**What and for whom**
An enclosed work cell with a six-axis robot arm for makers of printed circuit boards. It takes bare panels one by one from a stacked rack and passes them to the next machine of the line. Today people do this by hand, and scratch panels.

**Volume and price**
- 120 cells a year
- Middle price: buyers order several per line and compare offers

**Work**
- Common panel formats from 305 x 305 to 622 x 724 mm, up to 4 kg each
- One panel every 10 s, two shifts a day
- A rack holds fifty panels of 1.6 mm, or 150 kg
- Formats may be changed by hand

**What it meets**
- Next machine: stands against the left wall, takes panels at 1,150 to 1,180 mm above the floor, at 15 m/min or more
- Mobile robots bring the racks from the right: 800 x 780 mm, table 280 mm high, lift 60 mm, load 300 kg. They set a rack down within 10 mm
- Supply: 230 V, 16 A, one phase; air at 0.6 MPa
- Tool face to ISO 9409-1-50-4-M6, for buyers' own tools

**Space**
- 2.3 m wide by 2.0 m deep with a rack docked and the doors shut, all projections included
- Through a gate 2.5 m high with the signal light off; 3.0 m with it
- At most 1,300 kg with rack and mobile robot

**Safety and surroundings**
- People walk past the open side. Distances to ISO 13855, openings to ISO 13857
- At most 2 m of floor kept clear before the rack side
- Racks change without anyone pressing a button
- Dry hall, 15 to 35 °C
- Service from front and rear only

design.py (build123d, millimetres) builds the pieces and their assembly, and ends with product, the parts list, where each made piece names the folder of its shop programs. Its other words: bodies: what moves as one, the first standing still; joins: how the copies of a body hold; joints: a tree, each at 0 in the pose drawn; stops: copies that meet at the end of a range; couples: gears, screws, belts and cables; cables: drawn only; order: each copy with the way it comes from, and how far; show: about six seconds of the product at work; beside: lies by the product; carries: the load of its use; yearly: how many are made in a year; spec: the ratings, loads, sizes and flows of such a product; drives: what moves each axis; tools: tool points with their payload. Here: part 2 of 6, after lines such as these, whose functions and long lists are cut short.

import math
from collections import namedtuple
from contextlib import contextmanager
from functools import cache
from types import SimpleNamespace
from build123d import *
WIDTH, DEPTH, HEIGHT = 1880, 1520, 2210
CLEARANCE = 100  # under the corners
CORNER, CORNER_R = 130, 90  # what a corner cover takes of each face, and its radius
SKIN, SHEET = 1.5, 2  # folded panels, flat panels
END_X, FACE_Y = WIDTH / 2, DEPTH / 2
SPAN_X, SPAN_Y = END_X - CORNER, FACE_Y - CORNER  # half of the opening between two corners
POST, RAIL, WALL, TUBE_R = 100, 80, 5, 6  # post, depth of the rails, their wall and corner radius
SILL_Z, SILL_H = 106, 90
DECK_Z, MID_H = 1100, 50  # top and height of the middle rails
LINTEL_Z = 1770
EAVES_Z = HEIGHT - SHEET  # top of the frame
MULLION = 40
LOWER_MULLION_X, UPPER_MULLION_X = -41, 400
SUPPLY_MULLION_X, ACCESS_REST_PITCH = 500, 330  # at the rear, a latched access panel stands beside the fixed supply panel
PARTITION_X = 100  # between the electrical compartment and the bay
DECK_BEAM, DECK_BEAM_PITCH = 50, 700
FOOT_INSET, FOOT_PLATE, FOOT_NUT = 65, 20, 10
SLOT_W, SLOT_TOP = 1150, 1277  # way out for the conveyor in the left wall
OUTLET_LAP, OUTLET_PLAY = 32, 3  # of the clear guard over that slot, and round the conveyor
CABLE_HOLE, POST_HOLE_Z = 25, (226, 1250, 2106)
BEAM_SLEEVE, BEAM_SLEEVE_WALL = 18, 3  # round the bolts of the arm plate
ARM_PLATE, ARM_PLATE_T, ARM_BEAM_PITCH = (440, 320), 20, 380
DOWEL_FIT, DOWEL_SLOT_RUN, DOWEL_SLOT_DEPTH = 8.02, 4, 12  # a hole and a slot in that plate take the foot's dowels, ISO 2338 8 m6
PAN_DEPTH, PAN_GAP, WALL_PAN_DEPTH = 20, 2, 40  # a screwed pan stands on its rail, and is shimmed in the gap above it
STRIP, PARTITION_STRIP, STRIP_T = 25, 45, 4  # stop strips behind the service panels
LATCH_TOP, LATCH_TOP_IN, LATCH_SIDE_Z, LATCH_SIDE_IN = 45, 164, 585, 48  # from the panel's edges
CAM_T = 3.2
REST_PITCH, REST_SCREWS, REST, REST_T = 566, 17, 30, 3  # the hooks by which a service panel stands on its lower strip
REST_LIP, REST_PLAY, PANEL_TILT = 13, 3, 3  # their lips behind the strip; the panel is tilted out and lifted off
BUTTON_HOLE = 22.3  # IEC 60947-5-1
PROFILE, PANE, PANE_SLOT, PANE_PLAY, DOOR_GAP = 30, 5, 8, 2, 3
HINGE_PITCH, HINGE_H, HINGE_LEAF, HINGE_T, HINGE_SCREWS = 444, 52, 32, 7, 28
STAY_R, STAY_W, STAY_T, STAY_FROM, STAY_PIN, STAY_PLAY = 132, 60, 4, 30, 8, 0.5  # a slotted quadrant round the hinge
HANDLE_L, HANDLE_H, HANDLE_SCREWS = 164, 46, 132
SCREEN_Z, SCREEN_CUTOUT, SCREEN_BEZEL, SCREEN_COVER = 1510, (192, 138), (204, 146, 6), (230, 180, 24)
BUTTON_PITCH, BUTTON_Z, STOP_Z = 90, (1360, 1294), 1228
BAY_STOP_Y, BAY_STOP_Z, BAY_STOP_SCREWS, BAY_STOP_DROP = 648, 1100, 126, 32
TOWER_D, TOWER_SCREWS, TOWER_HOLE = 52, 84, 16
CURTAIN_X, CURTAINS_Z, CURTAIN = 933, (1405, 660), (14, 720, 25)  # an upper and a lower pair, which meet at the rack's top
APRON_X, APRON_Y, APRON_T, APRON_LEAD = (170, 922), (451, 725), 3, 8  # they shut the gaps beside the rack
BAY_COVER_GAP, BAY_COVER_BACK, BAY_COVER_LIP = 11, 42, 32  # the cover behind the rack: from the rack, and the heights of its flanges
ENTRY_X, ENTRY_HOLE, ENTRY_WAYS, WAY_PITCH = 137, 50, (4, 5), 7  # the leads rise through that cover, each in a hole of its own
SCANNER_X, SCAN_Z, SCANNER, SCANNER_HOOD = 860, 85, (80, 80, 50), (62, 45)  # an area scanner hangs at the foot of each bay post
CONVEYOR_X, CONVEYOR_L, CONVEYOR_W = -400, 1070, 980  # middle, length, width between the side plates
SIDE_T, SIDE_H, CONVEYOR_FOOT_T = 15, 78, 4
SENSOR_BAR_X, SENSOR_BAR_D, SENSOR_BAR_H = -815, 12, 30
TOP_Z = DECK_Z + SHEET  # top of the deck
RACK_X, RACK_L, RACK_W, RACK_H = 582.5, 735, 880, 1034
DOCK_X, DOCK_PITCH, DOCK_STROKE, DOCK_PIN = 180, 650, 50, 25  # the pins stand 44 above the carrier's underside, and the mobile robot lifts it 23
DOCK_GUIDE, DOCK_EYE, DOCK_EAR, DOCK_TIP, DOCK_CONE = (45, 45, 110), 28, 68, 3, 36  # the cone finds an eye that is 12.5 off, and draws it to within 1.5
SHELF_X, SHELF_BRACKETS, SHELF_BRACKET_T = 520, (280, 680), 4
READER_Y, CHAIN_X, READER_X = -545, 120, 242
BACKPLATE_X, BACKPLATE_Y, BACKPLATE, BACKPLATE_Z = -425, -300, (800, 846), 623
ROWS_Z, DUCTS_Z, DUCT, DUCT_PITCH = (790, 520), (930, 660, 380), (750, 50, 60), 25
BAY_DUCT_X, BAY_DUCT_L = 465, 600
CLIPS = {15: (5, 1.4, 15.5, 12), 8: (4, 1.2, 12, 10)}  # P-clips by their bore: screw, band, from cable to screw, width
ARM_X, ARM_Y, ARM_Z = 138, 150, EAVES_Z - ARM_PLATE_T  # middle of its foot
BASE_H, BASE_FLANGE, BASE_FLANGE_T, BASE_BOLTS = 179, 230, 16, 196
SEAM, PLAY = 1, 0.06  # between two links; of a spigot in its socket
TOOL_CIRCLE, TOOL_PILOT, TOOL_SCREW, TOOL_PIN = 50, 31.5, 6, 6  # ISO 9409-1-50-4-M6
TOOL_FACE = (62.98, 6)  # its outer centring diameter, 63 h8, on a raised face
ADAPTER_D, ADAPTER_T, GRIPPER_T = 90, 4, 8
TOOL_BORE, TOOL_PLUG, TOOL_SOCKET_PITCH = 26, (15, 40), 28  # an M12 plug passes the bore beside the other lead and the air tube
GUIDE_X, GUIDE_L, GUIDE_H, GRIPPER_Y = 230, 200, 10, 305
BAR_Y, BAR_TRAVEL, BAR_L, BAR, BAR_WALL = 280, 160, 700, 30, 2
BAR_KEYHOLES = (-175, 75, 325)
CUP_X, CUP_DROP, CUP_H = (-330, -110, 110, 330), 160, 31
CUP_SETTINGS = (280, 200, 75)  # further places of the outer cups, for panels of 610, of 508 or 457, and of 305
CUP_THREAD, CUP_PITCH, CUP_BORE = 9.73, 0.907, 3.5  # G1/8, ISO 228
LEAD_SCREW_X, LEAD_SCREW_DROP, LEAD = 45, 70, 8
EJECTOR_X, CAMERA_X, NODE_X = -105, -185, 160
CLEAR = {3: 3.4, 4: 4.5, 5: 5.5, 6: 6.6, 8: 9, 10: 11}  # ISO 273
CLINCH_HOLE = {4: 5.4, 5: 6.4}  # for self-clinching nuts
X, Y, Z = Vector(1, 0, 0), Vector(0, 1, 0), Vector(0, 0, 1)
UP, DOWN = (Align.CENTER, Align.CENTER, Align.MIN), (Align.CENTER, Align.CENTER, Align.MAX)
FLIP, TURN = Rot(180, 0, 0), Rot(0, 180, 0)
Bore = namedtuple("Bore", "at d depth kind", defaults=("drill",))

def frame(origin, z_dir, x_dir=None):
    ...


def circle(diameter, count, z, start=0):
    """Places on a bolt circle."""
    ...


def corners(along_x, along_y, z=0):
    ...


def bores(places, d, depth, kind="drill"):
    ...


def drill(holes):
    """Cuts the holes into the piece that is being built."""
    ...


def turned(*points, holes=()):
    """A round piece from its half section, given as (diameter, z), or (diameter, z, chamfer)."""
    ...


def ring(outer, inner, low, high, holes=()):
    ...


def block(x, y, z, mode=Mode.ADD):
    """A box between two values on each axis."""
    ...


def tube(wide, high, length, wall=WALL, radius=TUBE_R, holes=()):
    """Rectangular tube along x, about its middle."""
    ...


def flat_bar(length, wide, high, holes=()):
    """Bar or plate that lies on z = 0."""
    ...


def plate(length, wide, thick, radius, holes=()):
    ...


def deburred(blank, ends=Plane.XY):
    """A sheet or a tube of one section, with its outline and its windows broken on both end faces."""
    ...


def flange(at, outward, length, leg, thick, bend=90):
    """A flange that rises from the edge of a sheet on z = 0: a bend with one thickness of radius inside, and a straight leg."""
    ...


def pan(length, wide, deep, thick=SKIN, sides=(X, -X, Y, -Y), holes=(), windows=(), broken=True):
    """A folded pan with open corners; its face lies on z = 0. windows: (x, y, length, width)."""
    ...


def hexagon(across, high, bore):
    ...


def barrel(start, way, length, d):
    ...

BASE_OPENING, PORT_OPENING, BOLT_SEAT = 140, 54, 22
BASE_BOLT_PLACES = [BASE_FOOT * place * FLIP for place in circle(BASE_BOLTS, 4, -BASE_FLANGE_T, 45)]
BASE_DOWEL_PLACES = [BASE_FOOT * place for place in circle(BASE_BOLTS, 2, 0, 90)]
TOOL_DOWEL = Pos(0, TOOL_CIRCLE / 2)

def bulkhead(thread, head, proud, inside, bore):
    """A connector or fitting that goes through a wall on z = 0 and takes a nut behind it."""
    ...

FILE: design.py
def make_connector_nut():
    return hexagon(24, 4, 20)


def make_air_bulkhead():
    return bulkhead(12, 16, 14, 12, 4.5)


def make_air_bulkhead_nut():
    return hexagon(14, 4, 12)


# ---------------------------------------------------------------- gripper; z = 0 is the tool flange, round its raised face
ADAPTER_Z = -TOOL_FACE[1]  # the adapter bears on the raised face
GRIPPER_TOP = ADAPTER_Z - ADAPTER_T
GRIPPER_LOW = GRIPPER_TOP - GRIPPER_T
BAR_Z = GRIPPER_LOW - GUIDE_H  # top of the cup bars
GUIDE_Y = BAR_Y - BAR_TRAVEL / 2
GUIDE_FRAMES = [Pos(x * GUIDE_X, y * GUIDE_Y, GRIPPER_LOW) * Rot(0, 0, 90 * y) * FLIP for y in (-1, 1) for x in (-1, 1)]
CARRIAGE_L = 28.9
GUIDE_SCREWS = [Pos(x, 0, 3) for x in range(10 - GUIDE_L // 2, GUIDE_L // 2, 20)]
GUIDE_STOPS = [Pos(side * (BAR_TRAVEL + CARRIAGE_L + 5.5) / 2, 7.8) * Rot(0, 0, 90) for side in (1, -1)]  # a spacer beside each end of a rail
BRACKET_T, BRACKET_W, BRACKET_Y = 3, 44, GRIPPER_Y + 6.5
BRACKET_FRAMES = [frame((LEAD_SCREW_X, y * BRACKET_Y, -LEAD_SCREW_DROP), -y * Y, y * X) for y in (-1, 1)]
BRACKET_SCREWS = [Pos(x, LEAD_SCREW_DROP + GRIPPER_TOP + BRACKET_T, 26) * Rot(-90, 0, 0) for x in (-12, 12)]
STEPPER_SCREWS = corners(31, 31, BRACKET_T)  # NEMA 17
UNDER_SCREWS = {"Ejector": (EJECTOR_X, 50), "Camera": (CAMERA_X, 20), "Gripper node": (NODE_X, 70)}  # middle, and pitch of two screws
NUT_T, NUT_SCREWS, NUT_REACH = 10, (-9, 9), LEAD_SCREW_DROP + BAR_Z - BAR / 2
EJECTOR_PORTS = (-24, -8, 8, 24)
NODE, SOCKET_L, SOCKET_THREAD = (90, 56, 28), 10, 8
TOOL_SOCKETS = [frame((-NODE[0] / 2 - SOCKET_L, side * TOOL_SOCKET_PITCH / 2, -19), -X) for side in (1, -1)]  # M12 x 1: power L-coded, IEC 61076-2-111, and bus A-coded, IEC 61076-2-101
STEM_L = CUP_DROP + BAR_Z - BAR_WALL - CUP_H
BARB = Pos(0, 15, 15 - STEM_L)


def adapter_holes():
    return bores(circle(TOOL_CIRCLE, 4, ADAPTER_Z, 45), CLEAR[TOOL_SCREW], ADAPTER_T) + [Bore(Pos(0, 0, ADAPTER_Z) * TOOL_DOWEL.inverse(), TOOL_PIN - 0.03, ADAPTER_T, "ream")]


def make_gripper_adapter():
    pilot = TOOL_PILOT - PLAY
    return turned((TOOL_BORE, ADAPTER_Z + 5, 0.5), (pilot, ADAPTER_Z + 5, 0.5), (pilot, ADAPTER_Z), (ADAPTER_D, ADAPTER_Z, 1), (ADAPTER_D, GRIPPER_TOP, 1), (TOOL_BORE, GRIPPER_TOP, 1), holes=adapter_holes())


def under_places(unit, z):
    x, pitch = UNDER_SCREWS[unit]
    return [Pos(x + side * pitch / 2, 0, z) for side in (-1, 1)]


def gripper_frame_holes():
    over = lambda place: Pos(place.position.X, place.position.Y, GRIPPER_T)
    return (bores(circle(TOOL_CIRCLE, 4, GRIPPER_T, 45), CLEAR[TOOL_SCREW], GRIPPER_T) + [Bore(over(TOOL_DOWEL.inverse()), TOOL_PIN + 0.02, GRIPPER_T, "ream")]
            + bores([over(guide * place) for guide in GUIDE_FRAMES for place in GUIDE_SCREWS + GUIDE_STOPS], 3, GRIPPER_T, "tap")
            + bores([over(bracket * place) for bracket in BRACKET_FRAMES for place in BRACKET_SCREWS], 4, GRIPPER_T, "tap")
            + bores([place for unit in UNDER_SCREWS for place in under_places(unit, GRIPPER_T)], CLEAR[4], GRIPPER_T))


def make_gripper_frame():
    """An H with a spine for the lead screw."""
    with BuildPart() as piece:
        with BuildSketch() as outline:
            Rectangle(2 * GUIDE_X, 72)
            with GridLocations(2 * GUIDE_X, 0, 2, 1):
                Rectangle(28, 2 * GRIPPER_Y)
            with Locations((LEAD_SCREW_X, 0)):
                Rectangle(BRACKET_W, 2 * GRIPPER_Y)
            fillet(outline.vertices(), 6)
            with Locations((LEAD_SCREW_X, -160), (LEAD_SCREW_X, 160)):
                SlotOverall(210, 22, rotation=90, mode=Mode.SUBTRACT)
            Circle(TOOL_BORE / 2 + 2, mode=Mode.SUBTRACT)
        extrude(amount=GRIPPER_T)
        drill(gripper_frame_holes())
    return piece.part


def make_guide_rail():
    with BuildPart() as rail:
        Box(GUIDE_L, 9, 6.5, align=UP)
        for side in (-1, 1):
            block((-GUIDE_L, GUIDE_L), (side * 3.7, side * 5), (3.5, 5.5), Mode.SUBTRACT)  # ball tracks
        with Locations((0, 0, 6.5)):
            with GridLocations(20, 0, GUIDE_L // 20, 1):
                CounterBoreHole(1.75, 3, 3.5, 6.5)
    return rail.part


def carriage_threads():
    return bores(corners(10, 15, GUIDE_H), 3, 3)


def make_guide_carriage():
    with BuildPart() as carriage:
        block((-CARRIAGE_L / 2, CARRIAGE_L / 2), (-10, 10), (2, GUIDE_H))
        block((-15, 15), (-4.53, 4.53), (0, 6.8), Mode.SUBTRACT)
        for side in (-1, 1):
            block((-CARRIAGE_L / 2, CARRIAGE_L / 2), (side * 3.73, side * 5), (3.53, 5.47))
        drill(carriage_threads())
    return carriage.part


def bar_carriage_places(z):
    return [Pos(side * GUIDE_X, 0) * place for side in (-1, 1) for place in corners(15, 10, z)]


def bar_nut_places(side, y):
    return [frame((LEAD_SCREW_X + x, side * y, -BAR / 2), side * Y, X) for x in NUT_SCREWS]


def cup_bar_holes():
    stems = [*CUP_X, *[side * x for side in (-1, 1) for x in CUP_SETTINGS]]
    keyholes = [Bore(frame((x, side * BAR / 2, z), side * Y, X), d, BAR_WALL) for x in BAR_KEYHOLES for side in (-1, 1) for z, d in ((-10, 8), (-21.5, 11))]
    return (bores([Pos(x, 0) for x in stems], 10.2, BAR_WALL) + bores(bar_carriage_places(0), CLEAR[3], BAR_WALL)
            + bores(bar_nut_places(-1, BAR / 2) + bar_nut_places(1, BAR / 2), CLEAR[4], BAR_WALL) + keyholes)


def cup_bar_section():
    with BuildSketch() as channel:
        Rectangle(BAR, BAR, align=(Align.CENTER, Align.MAX))
        with Locations((0, -BAR_WALL)):
            Rectangle(BAR - 2 * BAR_WALL, BAR, align=(Align.CENTER, Align.MAX), mode=Mode.SUBTRACT)
    return channel.sketch


def make_cup_bar():
    with BuildPart() as bar:
        extrude(Plane.YZ * cup_bar_section(), amount=BAR_L / 2, both=True)
        drill(cup_bar_holes())
    return bar.part


def bracket(holes, pilot=0):
    """Hangs over an end of the spine; the lead screw runs along its z."""
    top = LEAD_SCREW_DROP + GRIPPER_TOP - BRACKET_T
    with BuildPart() as piece:
        block((-BRACKET_W / 2, BRACKET_W / 2), (-22, top), (0, BRACKET_T))
        add(flange(Y * top, Y, BRACKET_W, 30, BRACKET_T))
        if pilot:
            with BuildSketch():
                with Locations((0, -20)):
                    SlotCenterToCenter(40, pilot, rotation=90)
            extrude(amount=BRACKET_T, mode=Mode.SUBTRACT)
        drill(bores(BRACKET_SCREWS, CLEAR[4], BRACKET_T) + holes)
    return piece.part


def tail_bracket_holes():
    return [Bore(Pos(0, 0, BRACKET_T), 8, BRACKET_T, "ream")]


def make_stepper_bracket():
    return bracket(bores(STEPPER_SCREWS, CLEAR[3], BRACKET_T), 22.3)


def make_tail_bracket():
    return bracket(tail_bracket_holes())


def make_tail_bush():
    """Its flange lies between the bracket and the lead screw's shoulder, so that it can't work out."""
    return turned((6.15, -2), (8.08, -2, 0.3), (8.08, BRACKET_T), (12, BRACKET_T), (12, BRACKET_T + 2), (6.15, BRACKET_T + 2))


def stepper_threads():
    return bores(corners(31, 31), 3, 4.5)


def make_stepper():
    with BuildPart() as motor:
        Box(42, 42, 40, align=DOWN)
        chamfer(motor.edges().filter_by(Axis.Z), 4)
        Cylinder(11, 2, align=UP)
        drill(stepper_threads() + [Bore(Pos(0, 0, 2), 8.1, 36)])
    return motor.part


def make_lead_screw():
    """Right-handed on one half and left-handed on the other; the motor's rotor sits on its end."""
    end = 2 * BRACKET_Y
    return turned((0, -33.8), (8, -33.8), (8, end - 6), (6, end - 6), (6, end + 2, 0.5), (0, end + 2))


def make_lead_nut():
    with BuildPart() as nut:
        block((-15, 15), (-10, NUT_REACH + 8), (0, NUT_T))
        fillet(nut.edges().filter_by(Axis.Z), 4)
        drill([Bore(Pos(0, 0, NUT_T), 8.1, NUT_T)] + bores([Pos(x, NUT_REACH, NUT_T) for x in NUT_SCREWS], CLEAR[4], NUT_T))
    return nut.part


def make_cup_stem():
    """A sprung plunger. The vacuum goes in at the barb and down to the cup's thread."""
    coils, foot = [(d, -36 - 2 * k) for k, d in enumerate([7, 10] * 9)], 26 - STEM_L
    with BuildPart() as stem:
        add(turned((0, 12), (10, 12, 0.5), (10, -35), *coils, (7, foot), (16, foot, 1), (16, -STEM_L, 1), (0, -STEM_L)))
        add(Pos(0, 0, -4) * hexagon(14, 4, 9))
        add(barrel(BARB.position, -Y, BARB.position.Y, 7))
        port = Pos(0, 0, -STEM_L) * FLIP
        drill([Bore(port, CUP_THREAD, 9), Bore(port, CUP_BORE, 18), Bore(BARB * Rot(-90, 0, 0), 2.5, BARB.position.Y)])
    return stem.part


def make_stem_nut():  # ISO 4035
    return hexagon(16, 5, 10)


def make_cup_fitting():
    with BuildPart() as fitting:
        add(Pos(0, 0, -5) * hexagon(14, 5, CUP_BORE))
        add(turned((CUP_BORE, 7.5), (CUP_THREAD, 7.5, 0.5), (CUP_THREAD, 0), (8, 0), (8, -11), (CUP_BORE, -11)))
    return fitting.part


def make_suction_cup():
    outside = [(12, -5), (12, -11), (27.6, -16.6), (27.6, -17.9), (19.2, -23.5), (30, -CUP_H)]
    return turned(*outside, *[(d - 4, z) for d, z in reversed(outside)])


def unit_threads(unit):
    pitch = UNDER_SCREWS[unit][1]
    return bores([Pos(side * pitch / 2, 0) for side in (-1, 1)], 4, 8)


def make_ejector():
    with BuildPart() as ejector:
        Box(70, 44, 30, align=DOWN)
        chamfer(ejector.edges().filter_by(Axis.X), 2)
        for x in EJECTOR_PORTS:
            add(barrel((x, -28, -19), Y, 56, 9))  # push-in ports
        add(barrel((0, 0, -19), X, 41, 9))
        drill(unit_threads("Ejector"))
    return ejector.part


def make_camera():
    with BuildPart() as camera:
        Box(32, 32, 32, align=DOWN)
        fillet(camera.edges().filter_by(Axis.Z), 3)
        add(turned((0, -32), (22, -32), (22, -40), (28, -42), (28, -62), (24, -62), (22, -59), (0, -59)))
        drill(unit_threads("Camera"))
    return camera.part


def make_gripper_node():
    with BuildPart() as node:
        Box(*NODE, align=DOWN)
        fillet(node.edges().filter_by(Axis.Z), 5)
        with Locations(*TOOL_SOCKETS):
            Cylinder(6, SOCKET_L, align=DOWN)
        drill(unit_threads("Gripper node"))
    return node.part


def make_tool_plug():
    """z = 0 is the face of its socket."""
    d, end = TOOL_PLUG[0], TOOL_PLUG[1] - SOCKET_THREAD
    return turned((0, 0), (12, 0), (12, -SOCKET_THREAD), (d, -SOCKET_THREAD, 0.5), (d, 5, 0.5), (d - 2, 5), (d - 2, end - 12), (8, end), (0, end))


# ---------------------------------------------------------------- cabinet: where things lie
AROUND = Rot(0, 0, 180)  # the rear is the front, turned round
ALONG_Y, UPRIGHT = Rot(0, 0, 90), Rot(0, -90, 0)
RAIL_Y, RAIL_X = FACE_Y - RAIL / 2, END_X - RAIL / 2
INNER_Y, INNER_X = FACE_Y - RAIL, END_X - RAIL
SILL_TOP, MID_LOW = SILL_Z + SILL_H, DECK_Z - MID_H
WINDOW_Z, WINDOW_H = (DECK_Z + LINTEL_Z) / 2, LINTEL_Z - DECK_Z
LOWER_Z, LOWER_H = (SILL_TOP + MID_LOW) / 2, MID_LOW - SILL_TOP
POST_Z = CLEARANCE + FOOT_NUT + FOOT_PLATE
POST_L = EAVES_Z - POST_Z
# Each corner has its origin in the post's inner edge, with x and y outward.
FRONT_LEFT, FRONT_RIGHT = Pos(-SPAN_X, -SPAN_Y) * AROUND, Pos(SPAN_X, -SPAN_Y) * Rot(0, 0, -90)
REAR_RIGHT, REAR_LEFT = Pos(SPAN_X, SPAN_Y), Pos(-SPAN_X, SPAN_Y) * ALONG_Y
FOOT = Pos(CORNER - FOOT_INSET, CORNER - FOOT_INSET)


def front(x, z):
    """A place on the front face, looking out."""
    return frame((x, -FACE_Y, z), -Y, X)


def seen_from(piece, places):
    """Places of the cell, in the coordinates of the piece that lies at "piece"."""
    return [piece.inverse() * place for place in places]


def sunk(places, by):
    return [place * Pos(0, 0, -by) for place in places]


FRONT_MID, FRONT_LINTEL = Pos(0, -RAIL_Y, DECK_Z - MID_H / 2), Pos(0, SHEET - RAIL_Y, LINTEL_Z + MID_H / 2)
FRONT_SILL, FRONT_EAVES = Pos(0, -RAIL_Y, SILL_Z + SILL_H / 2), Pos(0, SHEET - RAIL_Y, EAVES_Z - RAIL / 2)
LEFT_SILL, LEFT_MID = Pos(-RAIL_X, 0, SILL_Z + SILL_H / 2) * ALONG_Y, Pos(-RAIL_X, 0, DECK_Z - MID_H / 2) * ALONG_Y
LEFT_LINTEL, LEFT_EAVES = Pos(SHEET - RAIL_X, 0, LINTEL_Z + MID_H / 2) * ALONG_Y, Pos(SHEET - RAIL_X, 0, EAVES_Z - RAIL / 2) * ALONG_Y
PARTITION_SILL, PARTITION_RAIL = [Pos(PARTITION_X - RAIL / 2, 0, z) * ALONG_Y for z in (SILL_Z + SILL_H / 2, DECK_Z - MID_H / 2)]
UPPER_MULLION = Pos(UPPER_MULLION_X, -RAIL_Y, WINDOW_Z) * UPRIGHT
DECK_BEAMS = [Pos(CONVEYOR_X + side * DECK_BEAM_PITCH / 2, 0, DECK_Z - DECK_BEAM / 2) * ALONG_Y for side in (-1, 1)]
ARM_BEAMS = [Pos(ARM_X + side * ARM_BEAM_PITCH / 2, 0, ARM_Z - RAIL / 2) * ALONG_Y for side in (-1, 1)]
BACKPLATE_RAIL_X, BACKPLATE_RAIL_L = (PARTITION_X - END_X) / 2, PARTITION_X - RAIL + INNER_X + 60
BACKPLATE_RISE = MID_LOW - MULLION / 2 - BACKPLATE_Z
BACKPLATE_RAILS = [Pos(BACKPLATE_RAIL_X, BACKPLATE_Y + MULLION / 2, BACKPLATE_Z + side * BACKPLATE_RISE) for side in (-1, 1)]
BACKPLATE_FACE = frame((BACKPLATE_X, BACKPLATE_Y - SHEET, BACKPLATE_Z), -Y, X)
BACKPLATE_SCREWS = [Pos(x, side * BACKPLATE_RISE) for side in (-1, 1) for x in (-360, 0, 360)]
EARTH_POINT = frame((-BACKPLATE_RAIL_X, -MULLION / 2, 0), -Y, Z)
ROW_EARTH, CORD_EARTH = BACKPLATE_RAILS[0] * EARTH_POINT, frame((-600, INNER_Y + 18, MID_LOW), -Z, -X)
ARM_FOOT = frame((ARM_X, ARM_Y, ARM_Z - BASE_H), -X, Z)
ARM_PLATE_BOLTS = [Pos(ARM_X + side * ARM_BEAM_PITCH / 2, ARM_Y + y, ARM_Z - RAIL) * FLIP for side in (-1, 1) for y in (-130, 0, 130)]

OPENINGS = {"narrow": (-SPAN_X, LOWER_MULLION_X - MULLION / 2), "wide": (LOWER_MULLION_X + MULLION / 2, SPAN_X),
            "access": (LOWER_MULLION_X + MULLION / 2, SUPPLY_MULLION_X - MULLION / 2), "supply": (SUPPLY_MULLION_X + MULLION / 2, SPAN_X)}
FASCIA_X0 = UPPER_MULLION_X + MULLION / 2
UPPER_PAN_Z, UPPER_PAN_H, LOWER_PAN_Z, LOWER_PAN_H = WINDOW_Z - PAN_GAP / 2, WINDOW_H - PAN_GAP, LOWER_Z - PAN_GAP / 2, LOWER_H - PAN_GAP
FASCIA = (SPAN_X - FASCIA_X0 - 2 * PAN_GAP, UPPER_PAN_H)
FASCIA_AT, REAR_WALL_AT = front((FASCIA_X0 + SPAN_X) / 2, UPPER_PAN_Z) * TURN, AROUND * front(0, UPPER_PAN_Z) * TURN
END_PANEL_AT, SUPPLY_PANEL_AT = frame((-END_X, 0, LOWER_PAN_Z), X, Y), AROUND * front(sum(OPENINGS["supply"]) / 2, LOWER_PAN_Z) * TURN
REAR_WALL, END_PANEL = (2 * (SPAN_X - PAN_GAP), UPPER_PAN_H), (2 * (SPAN_Y - PAN_GAP), LOWER_PAN_H)


def pan_screws(high, xs):
    """On the inside of a pan's upper (1) and lower (-1) flange."""
    return {side: [frame((x, side * (high / 2 - SKIN), WALL_PAN_DEPTH - 13), -side * Y, X) for x in xs] for side in (-1, 1)}


FASCIA_SCREWS, REAR_WALL_SCREWS = pan_screws(UPPER_PAN_H, (-150, 150)), pan_screws(UPPER_PAN_H, (-750, -180, 180, 750))
END_PANEL_SCREWS, SUPPLY_PANEL_SCREWS = pan_screws(LOWER_PAN_H, (-550, 0, 550)), pan_screws(LOWER_PAN_H, (-120, 120))
ROOF_FRONT_SCREWS = [Pos(x, SHEET - RAIL_Y, HEIGHT) for x in (-740, -400, -40, 40, 400, 740)]
ROOF_LEFT_SCREWS = [Pos(SHEET - RAIL_X, y, HEIGHT) for y in (-540, 0, 540)]
ROOF_SCREWS = [turn * place for turn in (Location(), AROUND) for place in ROOF_FRONT_SCREWS + ROOF_LEFT_SCREWS]
PARTITION_AT = frame((PARTITION_X, 0, 0), X, Y)
PARTITION_SCREWS = {rail: [Pos(y, z, SKIN) for y in (-620, -210, 210, 620)] for rail, z in (("sill", SILL_Z + SILL_H / 2), ("rail", DECK_Z - MID_H / 2))}
PARTITION_WAY = (-630, 1000)  # where the cables of fascia and bay come through
DECK_WAYS = [(SENSOR_BAR_X, -540), (-2, 600)]
DECK_SCREWS = [Pos(y, 0, DECK_BEAM / 2 + SHEET) for y in (-640, -325, 325, 640)]
CONVEYOR_FEET = [Pos(side * (CONVEYOR_W / 2 + SIDE_T + 25), 0, DECK_BEAM / 2 + SHEET) for side in (-1, 1)]
DOCKS = [Pos(DOCK_X, side * DOCK_PITCH / 2, TOP_Z) for side in (-1, 1)]
READER_STAND = Pos(DOCK_X, READER_Y, TOP_Z)
OUTRIGGER_T, OUTRIGGER_W, DOCK_PLATE_PITCH = 8, 60, 44
OUTRIGGER_SCREWS = [Pos(PARTITION_X - RAIL / 2 - DOCK_X, y, OUTRIGGER_T) for y in (-18, 18)]
DOCK_PLATE_SCREWS = [Pos(side * DOCK_PLATE_PITCH / 2, 0) * place for side in (-1, 1) for place in OUTRIGGER_SCREWS]
OUTRIGGER_PLACES = [at * place for at in DOCKS for place in DOCK_PLATE_SCREWS] + [READER_STAND * place for place in OUTRIGGER_SCREWS]
SHELF_FEET = [Pos(x, INNER_Y + 20, DECK_Z) for x in SHELF_BRACKETS]
SHELF_FOOT_T = 6
SHELF_FOOT_SCREWS = [Pos(x, 0, SHELF_FOOT_T) for x in (-28, 28)]

# cable ways
BAY_DUCT, SUPPLY_DUCT = frame((BAY_DUCT_X, -INNER_Y, MID_LOW + DUCT[1] / 2 + 3), Y, X), frame((-INNER_X, 200, SILL_Z + SILL_H / 2), X, Y)
POST_WAY_X, POST_WAY_Y = -SPAN_X - 78, SPAN_Y + 62
CLIP_ROWS = {  # by the rail that carries them: bore and places
    "end sill": (15, [frame((POST_WAY_X, y, SILL_TOP), Z, X) for y in (-120, 165, 450)]),
    "roof rail": (15, [frame((x, POST_WAY_Y, EAVES_Z - RAIL), -Z, Y) for x in (-660, -420, -180, 60)]),
    "partition": (15, [frame((PARTITION_X + SKIN + SHEET, place.position.X, place.position.Y - CLIPS[15][2]), X, Z) for place in PARTITION_SCREWS["rail"][1:]]),
    "partition foot": (15, [frame((PARTITION_X + SKIN, place.position.X, place.position.Y - CLIPS[15][2]), X, Z) for place in PARTITION_SCREWS["sill"][1:]]),
    **{name: (8, [frame((x, side * INNER_Y, SILL_Z + 30), -side * Y, Z) for x in (260, 480, 700)]) for name, side in (("sill", -1), ("rear sill", 1))},
    "partition rail": (8, [frame((PARTITION_X - 30, y, MID_LOW), -Z, -X) for y in (-200, 160, 520)]),
    "front lintel": (8, [frame((x, SHEET - INNER_Y, LINTEL_Z + 15), Y, Z) for x in (-215, 60, 330)]),
    "upper mullion": (8, [frame((UPPER_MULLION_X - 6, -INNER_Y, z), Y, X) for z in (1600, 1250)]),
    "rear rail": (8, [frame((x, INNER_Y, MID_LOW + 16), -Y, Z) for x in (200, 465, 730)]),
}


def clip_screws(row):
    bore, places = CLIP_ROWS[row]
    return [place * Pos(CLIPS[bore][2], 0) for place in places]


def duct_screws(length):
    return [Pos(side * (length / 2 - 25), 0) for side in (-1, 0, 1)]


def strap_ends(wall, x, floor, inward, aside=100):
    """An earth strap goes from a stud on the inside of a sheet to a screw of its own in the rail below."""
    low = floor - wall.position.Z
    return wall * Pos(x, low + 90, SKIN) * Rot(0, 0, 90), wall * frame((x - aside, low, inward), Y, X)


SERVICE_PANELS = {(side, size): turn * front(sum(OPENINGS[size]) / 2, LOWER_Z) * TURN
                  for turn, side, size in ((Location(), "front", "narrow"), (Location(), "front", "wide"), (AROUND, "rear", "narrow"), (AROUND, "rear", "access"))}
STRAPS = {**{key: strap_ends(at, 0, SILL_TOP, 55) for key, at in SERVICE_PANELS.items()}, "supply": strap_ends(SUPPLY_PANEL_AT, -50, SILL_TOP, 55, 50), "end": strap_ends(END_PANEL_AT, -500, SILL_TOP, 60),
          "partition": strap_ends(PARTITION_AT * Pos(0, 0, SKIN) * TURN, 520, SILL_TOP, 40), "fascia": strap_ends(FASCIA_AT, 110, DECK_Z, 60)}

# doors: x runs from the hinge to the handle, y inward
DOOR_W, DOOR_H = (SPAN_X + UPPER_MULLION_X - MULLION / 2 - 2 * DOOR_GAP - 4) / 2, WINDOW_H - 2 * DOOR_GAP
DOOR_X0, DOOR_Y = DOOR_GAP / 2, HINGE_T + PROFILE / 2
DOORS = [Pos(DOOR_X0 - SPAN_X, -FACE_Y - HINGE_T, WINDOW_Z), Pos(UPPER_MULLION_X - MULLION / 2 - DOOR_X0, -FACE_Y - HINGE_T, WINDOW_Z) * TURN]
HINGES = [Pos(0, 0, side * HINGE_PITCH / 2) for side in (-1, 1)]
STRIKE_X, STRIKE_T = DOOR_W - 110, 4
DOOR_SWITCHES = [Pos((door * Pos(STRIKE_X, 0)).position.X, PROFILE + STRIKE_T - FACE_Y, LINTEL_Z) for door in DOORS]
DOOR_SWITCH = (72, 45, 26)
DOOR_SWITCH_SCREWS = [Pos(x, 22, -DOOR_SWITCH[2]) * FLIP for x in (-28, 28)]
STAY_AT, STAY_SCREW = DOORS[1] * Pos(0, 0, 2 - DOOR_H / 2), DOORS[1] * circle(2 * STAY_R, 1, -WINDOW_H / 2, STAY_FROM)[0]
CURTAIN_SCREWS = [Pos(-38, side * CURTAIN[1] / 4, 3) for side in (-1, 1)]
CURTAINS = {side: [frame((CURTAIN_X, side * SPAN_Y, z), -side * Y, X) for z in CURTAINS_Z] for side in (-1, 1)}
APRONS = {-1: Pos(0, 0, MID_LOW) * FLIP, 1: Pos(0, 0, MID_LOW - APRON_T)}  # the front one is the rear one, turned over
APRON_SCREWS = {side: [Pos(x, side * (INNER_Y + 15), MID_LOW) * FLIP for x in (195, 385, 575, 765)] for side in APRONS}
BAY_COVER_AT = Pos(0, 0, MID_LOW - APRON_T - SHEET)
ENTRY, DOCK_WAY = Pos(ENTRY_X, PARTITION_WAY[0]), Pos(PARTITION_X + 24, 280)  # in that cover
SCANNERS = {side: Pos(SCANNER_X, side * (SPAN_Y - 3 - SCANNER[1] / 2), SCAN_Z) * Rot(0, 0, 90 - 90 * side) for side in (-1, 1)}  # y looks toward the post
SCANNER_BODY_Z, SCANNER_SCREWS = 17, [frame((x, SCANNER[1] / 2, 90), -Y, X) for x in (-25, 25)]
RACK_SWITCH, RELEASE_SWITCH = Pos(READER_X, -APRON_Y[0] - 15, MID_LOW), Pos(720, -560, MID_LOW)
SWITCH_SCREWS = [Pos(side * 36, 0) for side in (-1, 1)]

BAY_STOP = frame((END_X, -BAY_STOP_Y, BAY_STOP_Z), X, Y)
BAY_STOP_PLACES = [Pos(0, side * BAY_STOP_SCREWS / 2) for side in (-1, 1)]
TOWER = FRONT_RIGHT * FOOT * Pos(0, 0, HEIGHT)
TOWER_PLACES = circle(TOWER_SCREWS, 3, 0, 225)


def leaf_screws(side):
    """Of the fixed (-1) or the moving (1) leaf of a hinge."""
    return [frame((side * (DOOR_X0 + PROFILE / 2), 0, z * HINGE_SCREWS / 2), -Y, X) for z in (-1, 1)]


def hinge_places(door, side):
    return sunk([door * hinge * place for hinge in HINGES for place in leaf_screws(side)], HINGE_T)


# ---------------------------------------------------------------- cabinet: welded frame
def tapped(member, places, d, wall=WALL):
    return bores(seen_from(member, places), d, wall, "tap")


RAILS = {  # width, height and length of each tube
    **dict.fromkeys(("sill", "rear sill"), (RAIL, SILL_H, 2 * SPAN_X)), "roof rail": (RAIL, RAIL, 2 * SPAN_X),
    **dict.fromkeys(("front rail", "rear rail", "front lintel", "rear lintel"), (RAIL, MID_H, 2 * SPAN_X)),
    "end sill": (RAIL, SILL_H, 2 * SPAN_Y), "end rail": (RAIL, MID_H, 2 * SPAN_Y), "end lintel": (RAIL, MID_H, 2 * SPAN_Y), "end roof rail": (RAIL, RAIL, 2 * SPAN_Y),
    "partition sill": (RAIL, SILL_H, 2 * INNER_Y), "partition rail": (RAIL, MID_H, 2 * INNER_Y), "lower mullion": (RAIL, MULLION, LOWER_H), "upper mullion": (RAIL, MULLION, WINDOW_H),
    "deck beam": (DECK_BEAM, DECK_BEAM, 2 * INNER_Y), "backplate rail": (MULLION, MULLION, BACKPLATE_RAIL_L), "arm beam": (RAIL, RAIL, 2 * (INNER_Y - SHEET)),
}


def rail_holes(name):
    """A vent for welding, and the threads, which are cut in the welded frame."""
    fascia, rear, end, supply = [{side: sunk([at * place for place in screws[side]], SKIN + PAN_GAP * (side > 0)) for side in screws} for at, screws in
                                 ((FASCIA_AT, FASCIA_SCREWS), (REAR_WALL_AT, REAR_WALL_SCREWS), (END_PANEL_AT, END_PANEL_SCREWS), (SUPPLY_PANEL_AT, SUPPLY_PANEL_SCREWS))]
    partition = {rail: sunk([PARTITION_AT * place for place in places], SKIN) for rail, places in PARTITION_SCREWS.items()}
    switches = sunk([at * place for at in DOOR_SWITCHES for place in DOOR_SWITCH_SCREWS], DOOR_SWITCH[2])
    shelf = sunk([at * place for at in SHELF_FEET for place in SHELF_FOOT_SCREWS], SHELF_FOOT_T)
    clips = lambda member: tapped(member, clip_screws(name), CLIPS[CLIP_ROWS[name][0]][0]) if name in CLIP_ROWS else []
    straps = lambda side: [STRAPS[key][1] for key in SERVICE_PANELS if key[0] == side]
    vent = frame((0, RAIL / 2, 0), Y, X) if name == "lower mullion" else Pos(90, 0, -RAILS[name][1] / 2) * FLIP
    return [Bore(vent, 6, WALL)] + {
        "sill": tapped(FRONT_SILL, straps("front"), 5) + clips(FRONT_SILL),
        "rear sill": tapped(AROUND * FRONT_SILL, straps("rear") + [STRAPS["supply"][1]] + supply[-1], 5) + clips(AROUND * FRONT_SILL),
        "front rail": tapped(FRONT_MID, fascia[-1] + [STRAPS["fascia"][1]] + APRON_SCREWS[-1], 5) + tapped(FRONT_MID, [BAY_DUCT * place for place in duct_screws(BAY_DUCT_L)], 4),
        "rear rail": tapped(AROUND * FRONT_MID, rear[-1] + supply[1] + shelf + APRON_SCREWS[1] + [CORD_EARTH], 5) + clips(AROUND * FRONT_MID),
        "front lintel": tapped(FRONT_LINTEL, fascia[1], 5) + tapped(FRONT_LINTEL, switches, 4) + tapped(FRONT_LINTEL, [STAY_SCREW], 6) + clips(FRONT_LINTEL),
        "rear lintel": tapped(AROUND * FRONT_LINTEL, rear[1], 5),
        "roof rail": tapped(FRONT_EAVES, sunk(ROOF_FRONT_SCREWS, SHEET), 5) + clips(AROUND * FRONT_EAVES),
        "end sill": tapped(LEFT_SILL, end[-1] + [STRAPS["end"][1]], 5) + tapped(LEFT_SILL, [SUPPLY_DUCT * place for place in duct_screws(DUCT[0])], 4) + clips(LEFT_SILL),
        "end rail": tapped(LEFT_MID, end[1], 5),
        "end roof rail": tapped(LEFT_EAVES, sunk(ROOF_LEFT_SCREWS, SHEET), 5),
        "partition sill": tapped(PARTITION_SILL, partition["sill"] + [STRAPS["partition"][1]], 5),
        "partition rail": tapped(PARTITION_RAIL, partition["rail"] + sunk(OUTRIGGER_PLACES, OUTRIGGER_T + SHEET), 5) + clips(PARTITION_RAIL),
        "upper mullion": tapped(UPPER_MULLION, hinge_places(DOORS[1], -1), 5) + clips(UPPER_MULLION),
        "deck beam": bores(sunk(DECK_SCREWS + CONVEYOR_FEET, SHEET), 5, WALL, "tap"),
        "backplate rail": tapped(BACKPLATE_RAILS[0], sunk([BACKPLATE_FACE * place for place in BACKPLATE_SCREWS[:3]], SHEET), 5) + [Bore(EARTH_POINT, 5, WALL, "tap")],
        "arm beam": bores(seen_from(ARM_BEAMS[0], ARM_PLATE_BOLTS[:3]), BEAM_SLEEVE, RAIL),
    }.get(name, [])


def frame_rail(name):
    return tube(*RAILS[name], holes=rail_holes(name))


def make_sill():
    return deburred(frame_rail("sill"), Plane.YZ)


def make_rear_sill():
    return deburred(frame_rail("rear sill"), Plane.YZ)


def make_front_rail():
    return frame_rail("front rail")


def make_rear_rail():
    return frame_rail("rear rail")


def make_front_lintel():
    return frame_rail("front lintel")


def make_rear_lintel():
    return frame_rail("rear lintel")


def make_roof_rail():
    return frame_rail("roof rail")


def make_end_sill():
    return deburred(frame_rail("end sill"), Plane.YZ)


def make_end_rail():
    return frame_rail("end rail")


def make_end_lintel():
    return frame_rail("end lintel")


def make_end_roof_rail():
    return frame_rail("end roof rail")


def make_partition_sill():
    return deburred(frame_rail("partition sill"), Plane.YZ)


def make_partition_rail():
    return frame_rail("partition rail")


def make_lower_mullion():
    return frame_rail("lower mullion")


def make_upper_mullion():
    return frame_rail("upper mullion")


def make_deck_beam():
    return frame_rail("deck beam")


def make_backplate_rail():
    return frame_rail("backplate rail")


def make_arm_beam():
    return frame_rail("arm beam")


def make_beam_sleeve():
    return ring(BEAM_SLEEVE, BEAM_SLEEVE - 2 * BEAM_SLEEVE_WALL, -RAIL, 0)


POST_AT = Pos(POST / 2, POST / 2, POST_Z + POST_L / 2) * UPRIGHT
CABLE_POST_WAYS = [frame((POST_WAY_X, SPAN_Y, POST_HOLE_Z[0]), -Y, X), frame((-SPAN_X, POST_WAY_Y, POST_HOLE_Z[2]), X)]
TOWER_POST_WAY, STOP_SLEEVE = frame((SPAN_X, -POST_WAY_Y, POST_HOLE_Z[1]), -X), 12


def post_holes(name):
    """Two posts are cable ducts; those at the bay carry the light curtains and the area scanners."""
    sensors = lambda side: sunk([at * place for at in CURTAINS[side] for place in CURTAIN_SCREWS] + [SCANNERS[side] * place for place in SCANNER_SCREWS], 3)
    return {
        "post": tapped(REAR_RIGHT * POST_AT, sensors(1), 5),
        "tower post": tapped(FRONT_RIGHT * POST_AT, sensors(-1), 5) + [Bore(place, d, WALL) for place, d in zip(seen_from(FRONT_RIGHT * POST_AT, [TOWER_POST_WAY, BAY_STOP * Pos(0, 0, POST - CORNER)]), (CABLE_HOLE, STOP_SLEEVE))],
        "cable post": bores(seen_from(REAR_LEFT * POST_AT, CABLE_POST_WAYS), CABLE_HOLE, WALL),
    }[name]


def make_post():
    return tube(POST, POST, POST_L, holes=post_holes("post"))


def make_tower_post():
    return tube(POST, POST, POST_L, holes=post_holes("tower post"))


def make_cable_post():
    return tube(POST, POST, POST_L, holes=post_holes("cable post"))


def foot_plate_holes():
    return [Bore(FOOT * Pos(0, 0, FOOT_PLATE), 20, FOOT_PLATE, "tap")]


def make_foot_plate():
    with BuildPart() as piece:
        with BuildSketch():
            RectangleRounded(POST, POST, TUBE_R, align=Align.MIN)
        extrude(amount=FOOT_PLATE)
        drill(foot_plate_holes())
    return piece.part


def corner_cover(holes=()):
    """A quarter round between two flats, each with a flange that turns in to the post."""
    with BuildPart() as cover:
        with BuildSketch(Plane.XY.offset(CLEARANCE)):
            for inset, mode in ((0, Mode.ADD), (SKIN, Mode.SUBTRACT)):
                with BuildSketch(mode=mode) as outline:
                    with Locations((inset, inset)):
                        Rectangle(CORNER - 2 * inset, CORNER - 2 * inset, align=Align.MIN)
                    fillet(outline.vertices().sort_by_distance((CORNER, CORNER))[0], CORNER_R - inset)
                    fillet([v for v in outline.vertices() if min(v.X, v.Y) < 5], 3 * SKIN - inset)
            Rectangle(2 * POST, 2 * POST, mode=Mode.SUBTRACT)
            Rectangle(POST + 1, POST + 1, align=Align.MIN, mode=Mode.SUBTRACT)
        extrude(amount=EAVES_Z - CLEARANCE)
        drill(holes)
    return cover.part


def hinge_corner_holes():
    return bores(seen_from(FRONT_LEFT, hinge_places(DOORS[0], -1)), CLINCH_HOLE[5], SKIN)


def bay_corner_holes():
    return bores(seen_from(FRONT_RIGHT, [BAY_STOP * place for place in BAY_STOP_PLACES]), CLINCH_HOLE[5], SKIN) + bores(seen_from(FRONT_RIGHT, [BAY_STOP]), STOP_SLEEVE, SKIN)


def make_corner_cover():
    return deburred(corner_cover())


def make_hinge_corner_cover():
    return deburred(corner_cover(hinge_corner_holes()))


def make_bay_corner_cover():
    return deburred(corner_cover(bay_corner_holes()))


HEADER_H, HEADER_Z = EAVES_Z - LINTEL_Z, (EAVES_Z + LINTEL_Z) / 2


def make_header():
    return deburred(flat_bar(2 * SPAN_X, HEADER_H, SHEET))


FLOOR_X, FLOOR_Z = (-INNER_X, PARTITION_X - RAIL), SILL_Z + 12


def make_floor():  # shuts the electrical compartment from below
    with BuildPart() as floor:
        block(FLOOR_X, (-INNER_Y, INNER_Y), (0, SKIN))
        for side in (-1, 1):
            block((-END_X, 1 - SPAN_X), (side * (SPAN_Y - 1), side * FACE_Y), (0, SKIN), Mode.SUBTRACT)  # round the posts
    return floor.part


def make_bay_header():
    return deburred(flat_bar(2 * SPAN_Y, HEADER_H, SHEET))


END_WALL_AT, OUTLET_GUARD_AT = frame((-END_X, 0, 0), X, Y), frame((-END_X, 0, DECK_Z), -X, -Y)
OUTLET_SIDE, OUTLET_TOP = (SLOT_W + OUTLET_LAP) / 2, SLOT_TOP - DECK_Z + OUTLET_LAP / 2
OUTLET_SCREWS = [Pos(side * x, y) for side in (-1, 1) for x, y in ((OUTLET_SIDE, OUTLET_LAP), (OUTLET_SIDE, OUTLET_TOP), (OUTLET_SIDE / 3, OUTLET_TOP))]


def make_end_wall():
    with BuildPart() as wall:
        block((-SPAN_Y, SPAN_Y), (DECK_Z, EAVES_Z), (0, SHEET))
        with BuildSketch():
            with Locations((0, DECK_Z)):
                RectangleRounded(SLOT_W, 2 * (SLOT_TOP - DECK_Z), 10)
        extrude(amount=SHEET, mode=Mode.SUBTRACT)
        drill(bores(seen_from(END_WALL_AT, [OUTLET_GUARD_AT * place for place in OUTLET_SCREWS]), CLINCH_HOLE[5], SHEET))
    return deburred(wall.part)


def outlet_guard_holes():
    return bores(sunk(OUTLET_SCREWS, -PANE), CLEAR[6], PANE)


def make_outlet_guard():
    """Clear. It leaves a slit of 16 over the nip comb; ISO 13857 asks 120 behind that. The gripper stays 330 away, and the idle roller has its own guards."""
    with BuildPart() as guard:
        with BuildSketch():
            Rectangle(SLOT_W + 2 * OUTLET_LAP, SLOT_TOP + OUTLET_LAP - DECK_Z, align=(Align.CENTER, Align.MIN))
            RectangleRounded(CONVEYOR_W + 2 * (SIDE_T + OUTLET_PLAY), 2 * (SHEET + SIDE_H), 6, mode=Mode.SUBTRACT)
        extrude(amount=PANE)
        drill(outlet_guard_holes())
    return guard.part


def apron_holes():
    return tapped(APRONS[-1], [at * place for at in (RACK_SWITCH, RELEASE_SWITCH) for place in SWITCH_SCREWS], 4, APRON_T)


def make_apron():
    """Notched round the post, with a lead-in for the rack."""
    (back, mouth), (edge, heel), post_x, post_y = APRON_X, APRON_Y, SPAN_X - PAN_GAP, SPAN_Y - PAN_GAP
    with BuildPart() as apron:
        with BuildSketch() as outline:
            Polygon((back, edge), (mouth - 5 * APRON_LEAD, edge), (mouth, edge + APRON_LEAD), (mouth, post_y), (post_x, post_y), (post_x, heel), (back, heel), align=None)
            fillet(outline.vertices(), APRON_T)
        extrude(amount=APRON_T)
        drill(bores(seen_from(APRONS[1], sunk(APRON_SCREWS[1], -APRON_T)), CLEAR[5], APRON_T) + apron_holes())
    return deburred(apron.part)


def make_bay_cover():
    """It shuts the way up to the arm between partition and rack. Its back flange shares the partition's screws, its ends lie under the aprons, and its lips face the rack."""
    back, edge, half = PARTITION_X + SKIN + 2 * SHEET, RACK_X - RACK_L / 2 - BAY_COVER_GAP - 2 * SHEET, INNER_Y - 3
    notch = DOCK_GUIDE[1] + 2 * PAN_GAP
    inner, outer = (DOCK_PITCH - notch) / 2, (DOCK_PITCH + notch) / 2
    with BuildPart() as cover:
        with BuildSketch():
            with Locations((back, 0)):
                Rectangle(edge - back, 2 * half, align=(Align.MIN, Align.CENTER))
            with Locations(*[(DOCK_X + notch / 2, side * DOCK_PITCH / 2) for side in (-1, 1)]):
                RectangleRounded(2 * notch, notch, 2, mode=Mode.SUBTRACT)  # round the dock guides
        extrude(amount=SHEET)
        add(flange(X * back, -X, 2 * half, BAY_COVER_BACK - 2 * SHEET, SHEET))
        for start, end in ((-APRON_Y[0], -outer), (-inner, inner), (outer, APRON_Y[0])):
            add(Pos(0, 0, SHEET) * FLIP * flange(Vector(edge, (start + end) / 2), X, end - start, BAY_COVER_LIP - 2 * SHEET, SHEET))
        drill(bores(seen_from(BAY_COVER_AT, [PARTITION_AT * place for place in sunk(PARTITION_SCREWS["rail"], -SHEET)]), CLEAR[5], SHEET)
              + [Bore(ENTRY * FLIP, ENTRY_HOLE, SHEET), Bore(DOCK_WAY * FLIP, CABLE_HOLE, SHEET)])
    return cover.part


def opening(size):
    return OPENINGS[size][1] - OPENINGS[size][0]


def make_upright_strip():
    return flat_bar(LOWER_H, STRIP, STRIP_T)


def make_partition_strip():
    return flat_bar(LOWER_H, PARTITION_STRIP, STRIP_T)


def make_narrow_strip():
    return flat_bar(opening("narrow") - 2 * STRIP - 2, STRIP, STRIP_T)


def make_wide_strip():
    return flat_bar(opening("wide") - 2 * STRIP - 2, STRIP, STRIP_T)


def make_access_strip():
    return flat_bar(opening("access") - 2 * STRIP - 2, STRIP, STRIP_T)


# ---------------------------------------------------------------- cabinet: what is screwed to the frame
ARM_PLATE_AT = Pos(ARM_X, ARM_Y, ARM_Z)
DOWEL_HOLE_AT, DOWEL_SLOT_AT = seen_from(ARM_PLATE_AT, [ARM_FOOT * place * FLIP for place in BASE_DOWEL_PLACES])


def arm_plate_holes():
    bolts = sunk(ARM_PLATE_BOLTS, RAIL) + sunk([ARM_FOOT * place for place in BASE_BOLT_PLACES], BASE_FLANGE_T)
    return tapped(ARM_PLATE_AT, bolts, 10, ARM_PLATE_T) + [Bore(DOWEL_HOLE_AT, DOWEL_FIT, ARM_PLATE_T, "ream")]


def make_arm_plate():
    """The reamed hole places the arm, and the slot, which points at it, clocks it. The drive board of the first axis is changed through the opening, with the roof off."""
    with BuildPart() as piece:
        add(plate(*ARM_PLATE, ARM_PLATE_T, 15, arm_plate_holes() + [Bore(Pos(0, 0, ARM_PLATE_T), BASE_OPENING, ARM_PLATE_T)]))
        with BuildSketch(Plane(DOWEL_SLOT_AT)):
            SlotCenterToCenter(DOWEL_SLOT_RUN, DOWEL_FIT)
        extrude(amount=-DOWEL_SLOT_DEPTH, mode=Mode.SUBTRACT)
    return piece.part


def roof(holes=()):
    """The right half; the left half is one turned round."""
    with BuildPart() as piece:
        with BuildSketch():
            RectangleRounded(WIDTH, DEPTH, CORNER_R)
            with Locations((0.5, 0)):
                Rectangle(WIDTH, 2 * DEPTH, align=(Align.MAX, Align.CENTER), mode=Mode.SUBTRACT)
        extrude(amount=SHEET)
        drill(bores(seen_from(Pos(0, 0, EAVES_Z), [place for place in ROOF_SCREWS if place.position.X > 0]), CLEAR[5], SHEET) + list(holes))
    return deburred(piece.part)


def make_left_roof():
    return roof()


def make_right_roof():
    tower = Pos(0, 0, -EAVES_Z) * TOWER
    return roof(bores([tower * place for place in TOWER_PLACES], CLINCH_HOLE[5], SHEET) + [Bore(tower, TOWER_HOLE, SHEET)])


def service_size(size):
    return opening(size) - 2 * PAN_GAP, LOWER_H - 2 * PAN_GAP


def latch_places(size):
    """Each looks out of the panel, with its y toward the edge that it holds."""
    wide, high = service_size(size)
    return ([Pos(side * (wide / 2 - LATCH_TOP_IN), high / 2 - LATCH_TOP) * TURN for side in (-1, 1)]
            + [Pos(side * (wide / 2 - LATCH_SIDE_IN), LATCH_SIDE_Z - LOWER_Z) * Rot(0, 0, -90 * side) * TURN for side in (-1, 1)])


def rests(size):
    pitch = ACCESS_REST_PITCH if size == "access" else REST_PITCH
    return [Pos(side * pitch / 2, STRIP - LOWER_H / 2, SKIN) for side in (-1, 1)]


REST_PLACES = [Pos(side * REST_SCREWS / 2, 15) * FLIP for side in (-1, 1)]


def service_panel(size):
    return pan(*service_size(size), PAN_DEPTH, broken=size != "access", holes=bores(latch_places(size), BUTTON_HOLE, SKIN) + bores(sunk([rest * place for rest in rests(size) for place in REST_PLACES], -SKIN), CLEAR[3], SKIN))


def make_narrow_panel():
    return service_panel("narrow")


def make_wide_panel():
    return service_panel("wide")


def make_access_panel():
    """It opens the compartment behind the backplate: isolator, cord, earth screw, fans, and the screws of the supply and end panels. A note on its drawing has its flanges broken."""
    return service_panel("access")


def panel_rest_holes():
    return bores(REST_PLACES, 3, REST_T, "tap")


def make_panel_rest():
    """Folded to a Z: one leg on the panel, a web on the strip's edge, and a lip down behind the strip."""
    back = PAN_DEPTH + STRIP_T + REST_PLAY - SKIN - REST_T
    with BuildPart() as rest:
        block((-REST / 2, REST / 2), (0, REST_T), (2 * REST_T, back))
        add(frame((0, 0, 2 * REST_T), Y, X) * flange(Vector(), Y, REST, REST - 2 * REST_T, REST_T))
        add(frame((0, REST_T, back), -Y, X) * flange(Vector(), Y, REST, REST_LIP - REST_T, REST_T))
        drill(panel_rest_holes())
    return rest.part


def make_latch():
    """Quarter-turn latch with a square socket for its key."""
    cam = PAN_DEPTH + STRIP_T
    with BuildPart() as latch:
        add(turned((0, 4), (18, 4), (18, 5), (26, 5), (30, 2), (30, 0), (22, 0), (22, -18), (12, -18), (12, -cam), (0, -cam)))
        block((-4, 4), (-4, 4), (-4, 5), Mode.SUBTRACT)
        block((-4, 4), (-4, 4), (-cam - 3, -cam))
        drill(latch_threads())
    return latch.part


def latch_threads():
    return [Bore(Pos(0, 0, -PAN_DEPTH - STRIP_T - 3) * FLIP, 5, 10)]


def make_latch_nut():
    return hexagon(27, 5, 22)


def make_latch_cam():
    with BuildPart() as cam:
        with BuildSketch():
            with Locations((0, 17)):
                SlotOverall(54, 20, rotation=90)
            Rectangle(8.1, 8.1, mode=Mode.SUBTRACT)
        extrude(amount=-CAM_T)
    return cam.part


def flange_holes(screws):
    return bores(screws[-1] + screws[1], CLEAR[5], SKIN)


def make_rear_wall():
    return pan(*REAR_WALL, WALL_PAN_DEPTH, holes=flange_holes(REAR_WALL_SCREWS))


def make_end_panel():  # plain, since the next machine of the line stands against it
    return pan(*END_PANEL, WALL_PAN_DEPTH, holes=flange_holes(END_PANEL_SCREWS))


FANS = [Pos(40, side * 310) * TURN for side in (-1, 1)]  # in at the bottom, out at the top
FAN_SCREWS = [place * FLIP for place in corners(136, 136)]
ISOLATOR, GLAND = [Pos(70, y) * TURN for y in (165, 20)]
AIR_UNIT, AIR_INLET = [Pos(x, -70) * TURN for x in (-35, -115)]
AIR_UNIT_SCREWS, AIR_UNIT_OUT, INLET_THREAD = [Pos(side * 30, 34) for side in (-1, 1)], 36, 14
LINE_SOCKETS = dict(zip(("next machine", "network", "pendant"), [Pos(-100 + 45 * k, 165) * TURN for k in range(3)]))


def make_supply_panel():
    holes = (bores([fan * place * FLIP for fan in FANS for place in FAN_SCREWS], CLEAR[4], SKIN) + [Bore(ISOLATOR, BUTTON_HOLE, SKIN), Bore(GLAND, 20.3, SKIN), Bore(AIR_INLET, INLET_THREAD + 0.3, SKIN)]
             + bores([AIR_UNIT * place for place in AIR_UNIT_SCREWS], CLINCH_HOLE[5], SKIN) + bores(LINE_SOCKETS.values(), 20.3, SKIN))
    return pan(service_size("supply")[0], LOWER_PAN_H, WALL_PAN_DEPTH, holes=flange_holes(SUPPLY_PANEL_SCREWS) + holes, windows=[(fan.position.X, fan.position.Y, 124, 124) for fan in FANS])


SCREEN = Pos(0, SCREEN_Z - UPPER_PAN_Z) * TURN
BUTTONS = dict(zip(("Green", "White", "Yellow", "Red"), [Pos(side * BUTTON_PITCH / 2, z - UPPER_PAN_Z) * TURN for z in BUTTON_Z for side in (1, -1)]))
STOP = Pos(0, STOP_Z - UPPER_PAN_Z) * TURN
COVER_SCREWS = [place * FLIP for place in corners(SCREEN_COVER[0] - 14, SCREEN_COVER[1] - 16)]


def make_fascia():
    holes = bores([*BUTTONS.values(), STOP], BUTTON_HOLE, SKIN) + bores([SCREEN * place * FLIP for place in COVER_SCREWS], CLEAR[4], SKIN)
    return pan(*FASCIA, WALL_PAN_DEPTH, holes=flange_holes(FASCIA_SCREWS) + holes, windows=[(0, SCREEN.position.Y, *SCREEN_CUTOUT)])


def make_deck():
    with BuildPart() as deck:
        with BuildSketch():
            with Locations(((PARTITION_X - INNER_X) / 2, 0)):
                Rectangle(PARTITION_X + INNER_X, 2 * INNER_Y)
            with Locations((-INNER_X, -INNER_Y), (-INNER_X, INNER_Y)):
                RectangleRounded(2 * (INNER_X - SPAN_X + 2), 2 * (INNER_Y - SPAN_Y + 2), 3, mode=Mode.SUBTRACT)  # round the posts
        extrude(amount=SHEET)
        here = lambda places: seen_from(Pos(0, 0, DECK_Z), places)
        drill(bores(here([beam * place for beam in DECK_BEAMS for place in DECK_SCREWS + CONVEYOR_FEET] + sunk(OUTRIGGER_PLACES, OUTRIGGER_T)), CLEAR[5], SHEET)
              + bores([Pos(x, y, SHEET) for x, y in DECK_WAYS], CABLE_HOLE, SHEET))
    return deck.part


def make_partition():
    with BuildPart() as sheet:
        block((3 - INNER_Y, INNER_Y - 3), (SILL_Z + 10, DECK_Z - 4), (0, SKIN))
        drill(bores(PARTITION_SCREWS["sill"] + PARTITION_SCREWS["rail"], CLEAR[5], SKIN) + [Bore(Pos(*PARTITION_WAY, SKIN), 60, SKIN)])
    return deburred(sheet.part)


def grommet(hole, bore, sheet):
    """A flange in front, and a tapered bead that snaps out behind the sheet."""
    return turned((bore, -2), (hole - 1, -2), (hole + 2, 0), (hole, 0), (hole, sheet), (hole + 6, sheet), (hole + 6, sheet + 2, 0.8), (bore, sheet + 2))


def make_grommet():
    return grommet(60, 52, SKIN)


def make_post_grommet():
    return grommet(CABLE_HOLE, 19, WALL)


def make_roof_grommet():
    """Pushed in from below; it ends flush under the tower's foot."""
    return turned((10, -2), (TOWER_HOLE + 5, -2, 0.8), (TOWER_HOLE + 5, 0), (TOWER_HOLE, 0), (TOWER_HOLE, SHEET, 0.3), (10, SHEET))


def make_stop_sleeve():
    """Through the corner cover into the post, for the lead of the bay's stop button."""
    return turned((8, -38), (STOP_SLEEVE, -38, 1), (STOP_SLEEVE, 0), (8, 0))


def make_deck_grommet():
    return grommet(CABLE_HOLE, 19, SHEET)


def make_entry_grommet():
    with BuildPart() as entry:
        add(grommet(ENTRY_HOLE, 0, SHEET))
        with GridLocations(WAY_PITCH, WAY_PITCH, *ENTRY_WAYS):
            Cylinder(2.2, 10, mode=Mode.SUBTRACT)
    return entry.part


def make_foot_pad():
    return turned((0, 0), (85, 0), (85, 7), (74, 17), (52, 26), (28, 30), (20.1, 30), (20.1, 18), (0, 18))


def make_foot_stud():
    with BuildPart() as stud:
        add(turned((0, 18), (20, 18), (20, 160, 1.5), (0, 160)))
        for side in (-1, 1):
            block((side * 8.5, side * 11), (-10, 10), (32, 42), Mode.SUBTRACT)  # flats for a spanner
    return stud.part


def make_foot_nut():  # ISO 4035
    return hexagon(30, FOOT_NUT, 20)


# ---------------------------------------------------------------- doors
STILE_L, DOOR_RAIL_L = DOOR_H - 2 * PROFILE, DOOR_W - 2 * PROFILE
# A profile's z looks toward the pane.
HINGE_STILE, HANDLE_STILE = frame((DOOR_X0 + PROFILE / 2, DOOR_Y, 0), X, -Z), frame((DOOR_X0 + DOOR_W - PROFILE / 2, DOOR_Y, 0), -X, Z)
DOOR_RAILS = [Pos(DOOR_X0 + DOOR_W / 2, DOOR_Y, -(DOOR_H - PROFILE) / 2), Pos(DOOR_X0 + DOOR_W / 2, DOOR_Y, (DOOR_H - PROFILE) / 2) * TURN]
DOOR_CORNERS = [Pos(DOOR_X0 + DOOR_W / 2 + x * (DOOR_W - PROFILE) / 2, DOOR_Y, z * (DOOR_H - PROFILE) / 2) * Rot(0, turn, 0) for x, z, turn in ((-1, -1, 0), (-1, 1, 90), (1, -1, 270), (1, 1, 180))]
CORNER_SCREWS = [frame(way * (PROFILE / 2 - 6), -way) for way in (X, Z)]
HANDLE_PLACES = [frame((side * HANDLE_SCREWS / 2, PROFILE / 2, 0), Y, X) for side in (-1, 1)]
STRIKE_SCREWS = [Pos(side * 22, 0, STRIKE_T) for side in (-1, 1)]

PROFILE_CORE, PROFILE_VOID = 5, 8


def strike_frame(side):
    return frame((side * (STRIKE_X - DOOR_X0 - DOOR_W / 2), PROFILE / 2, 0), Y, X)
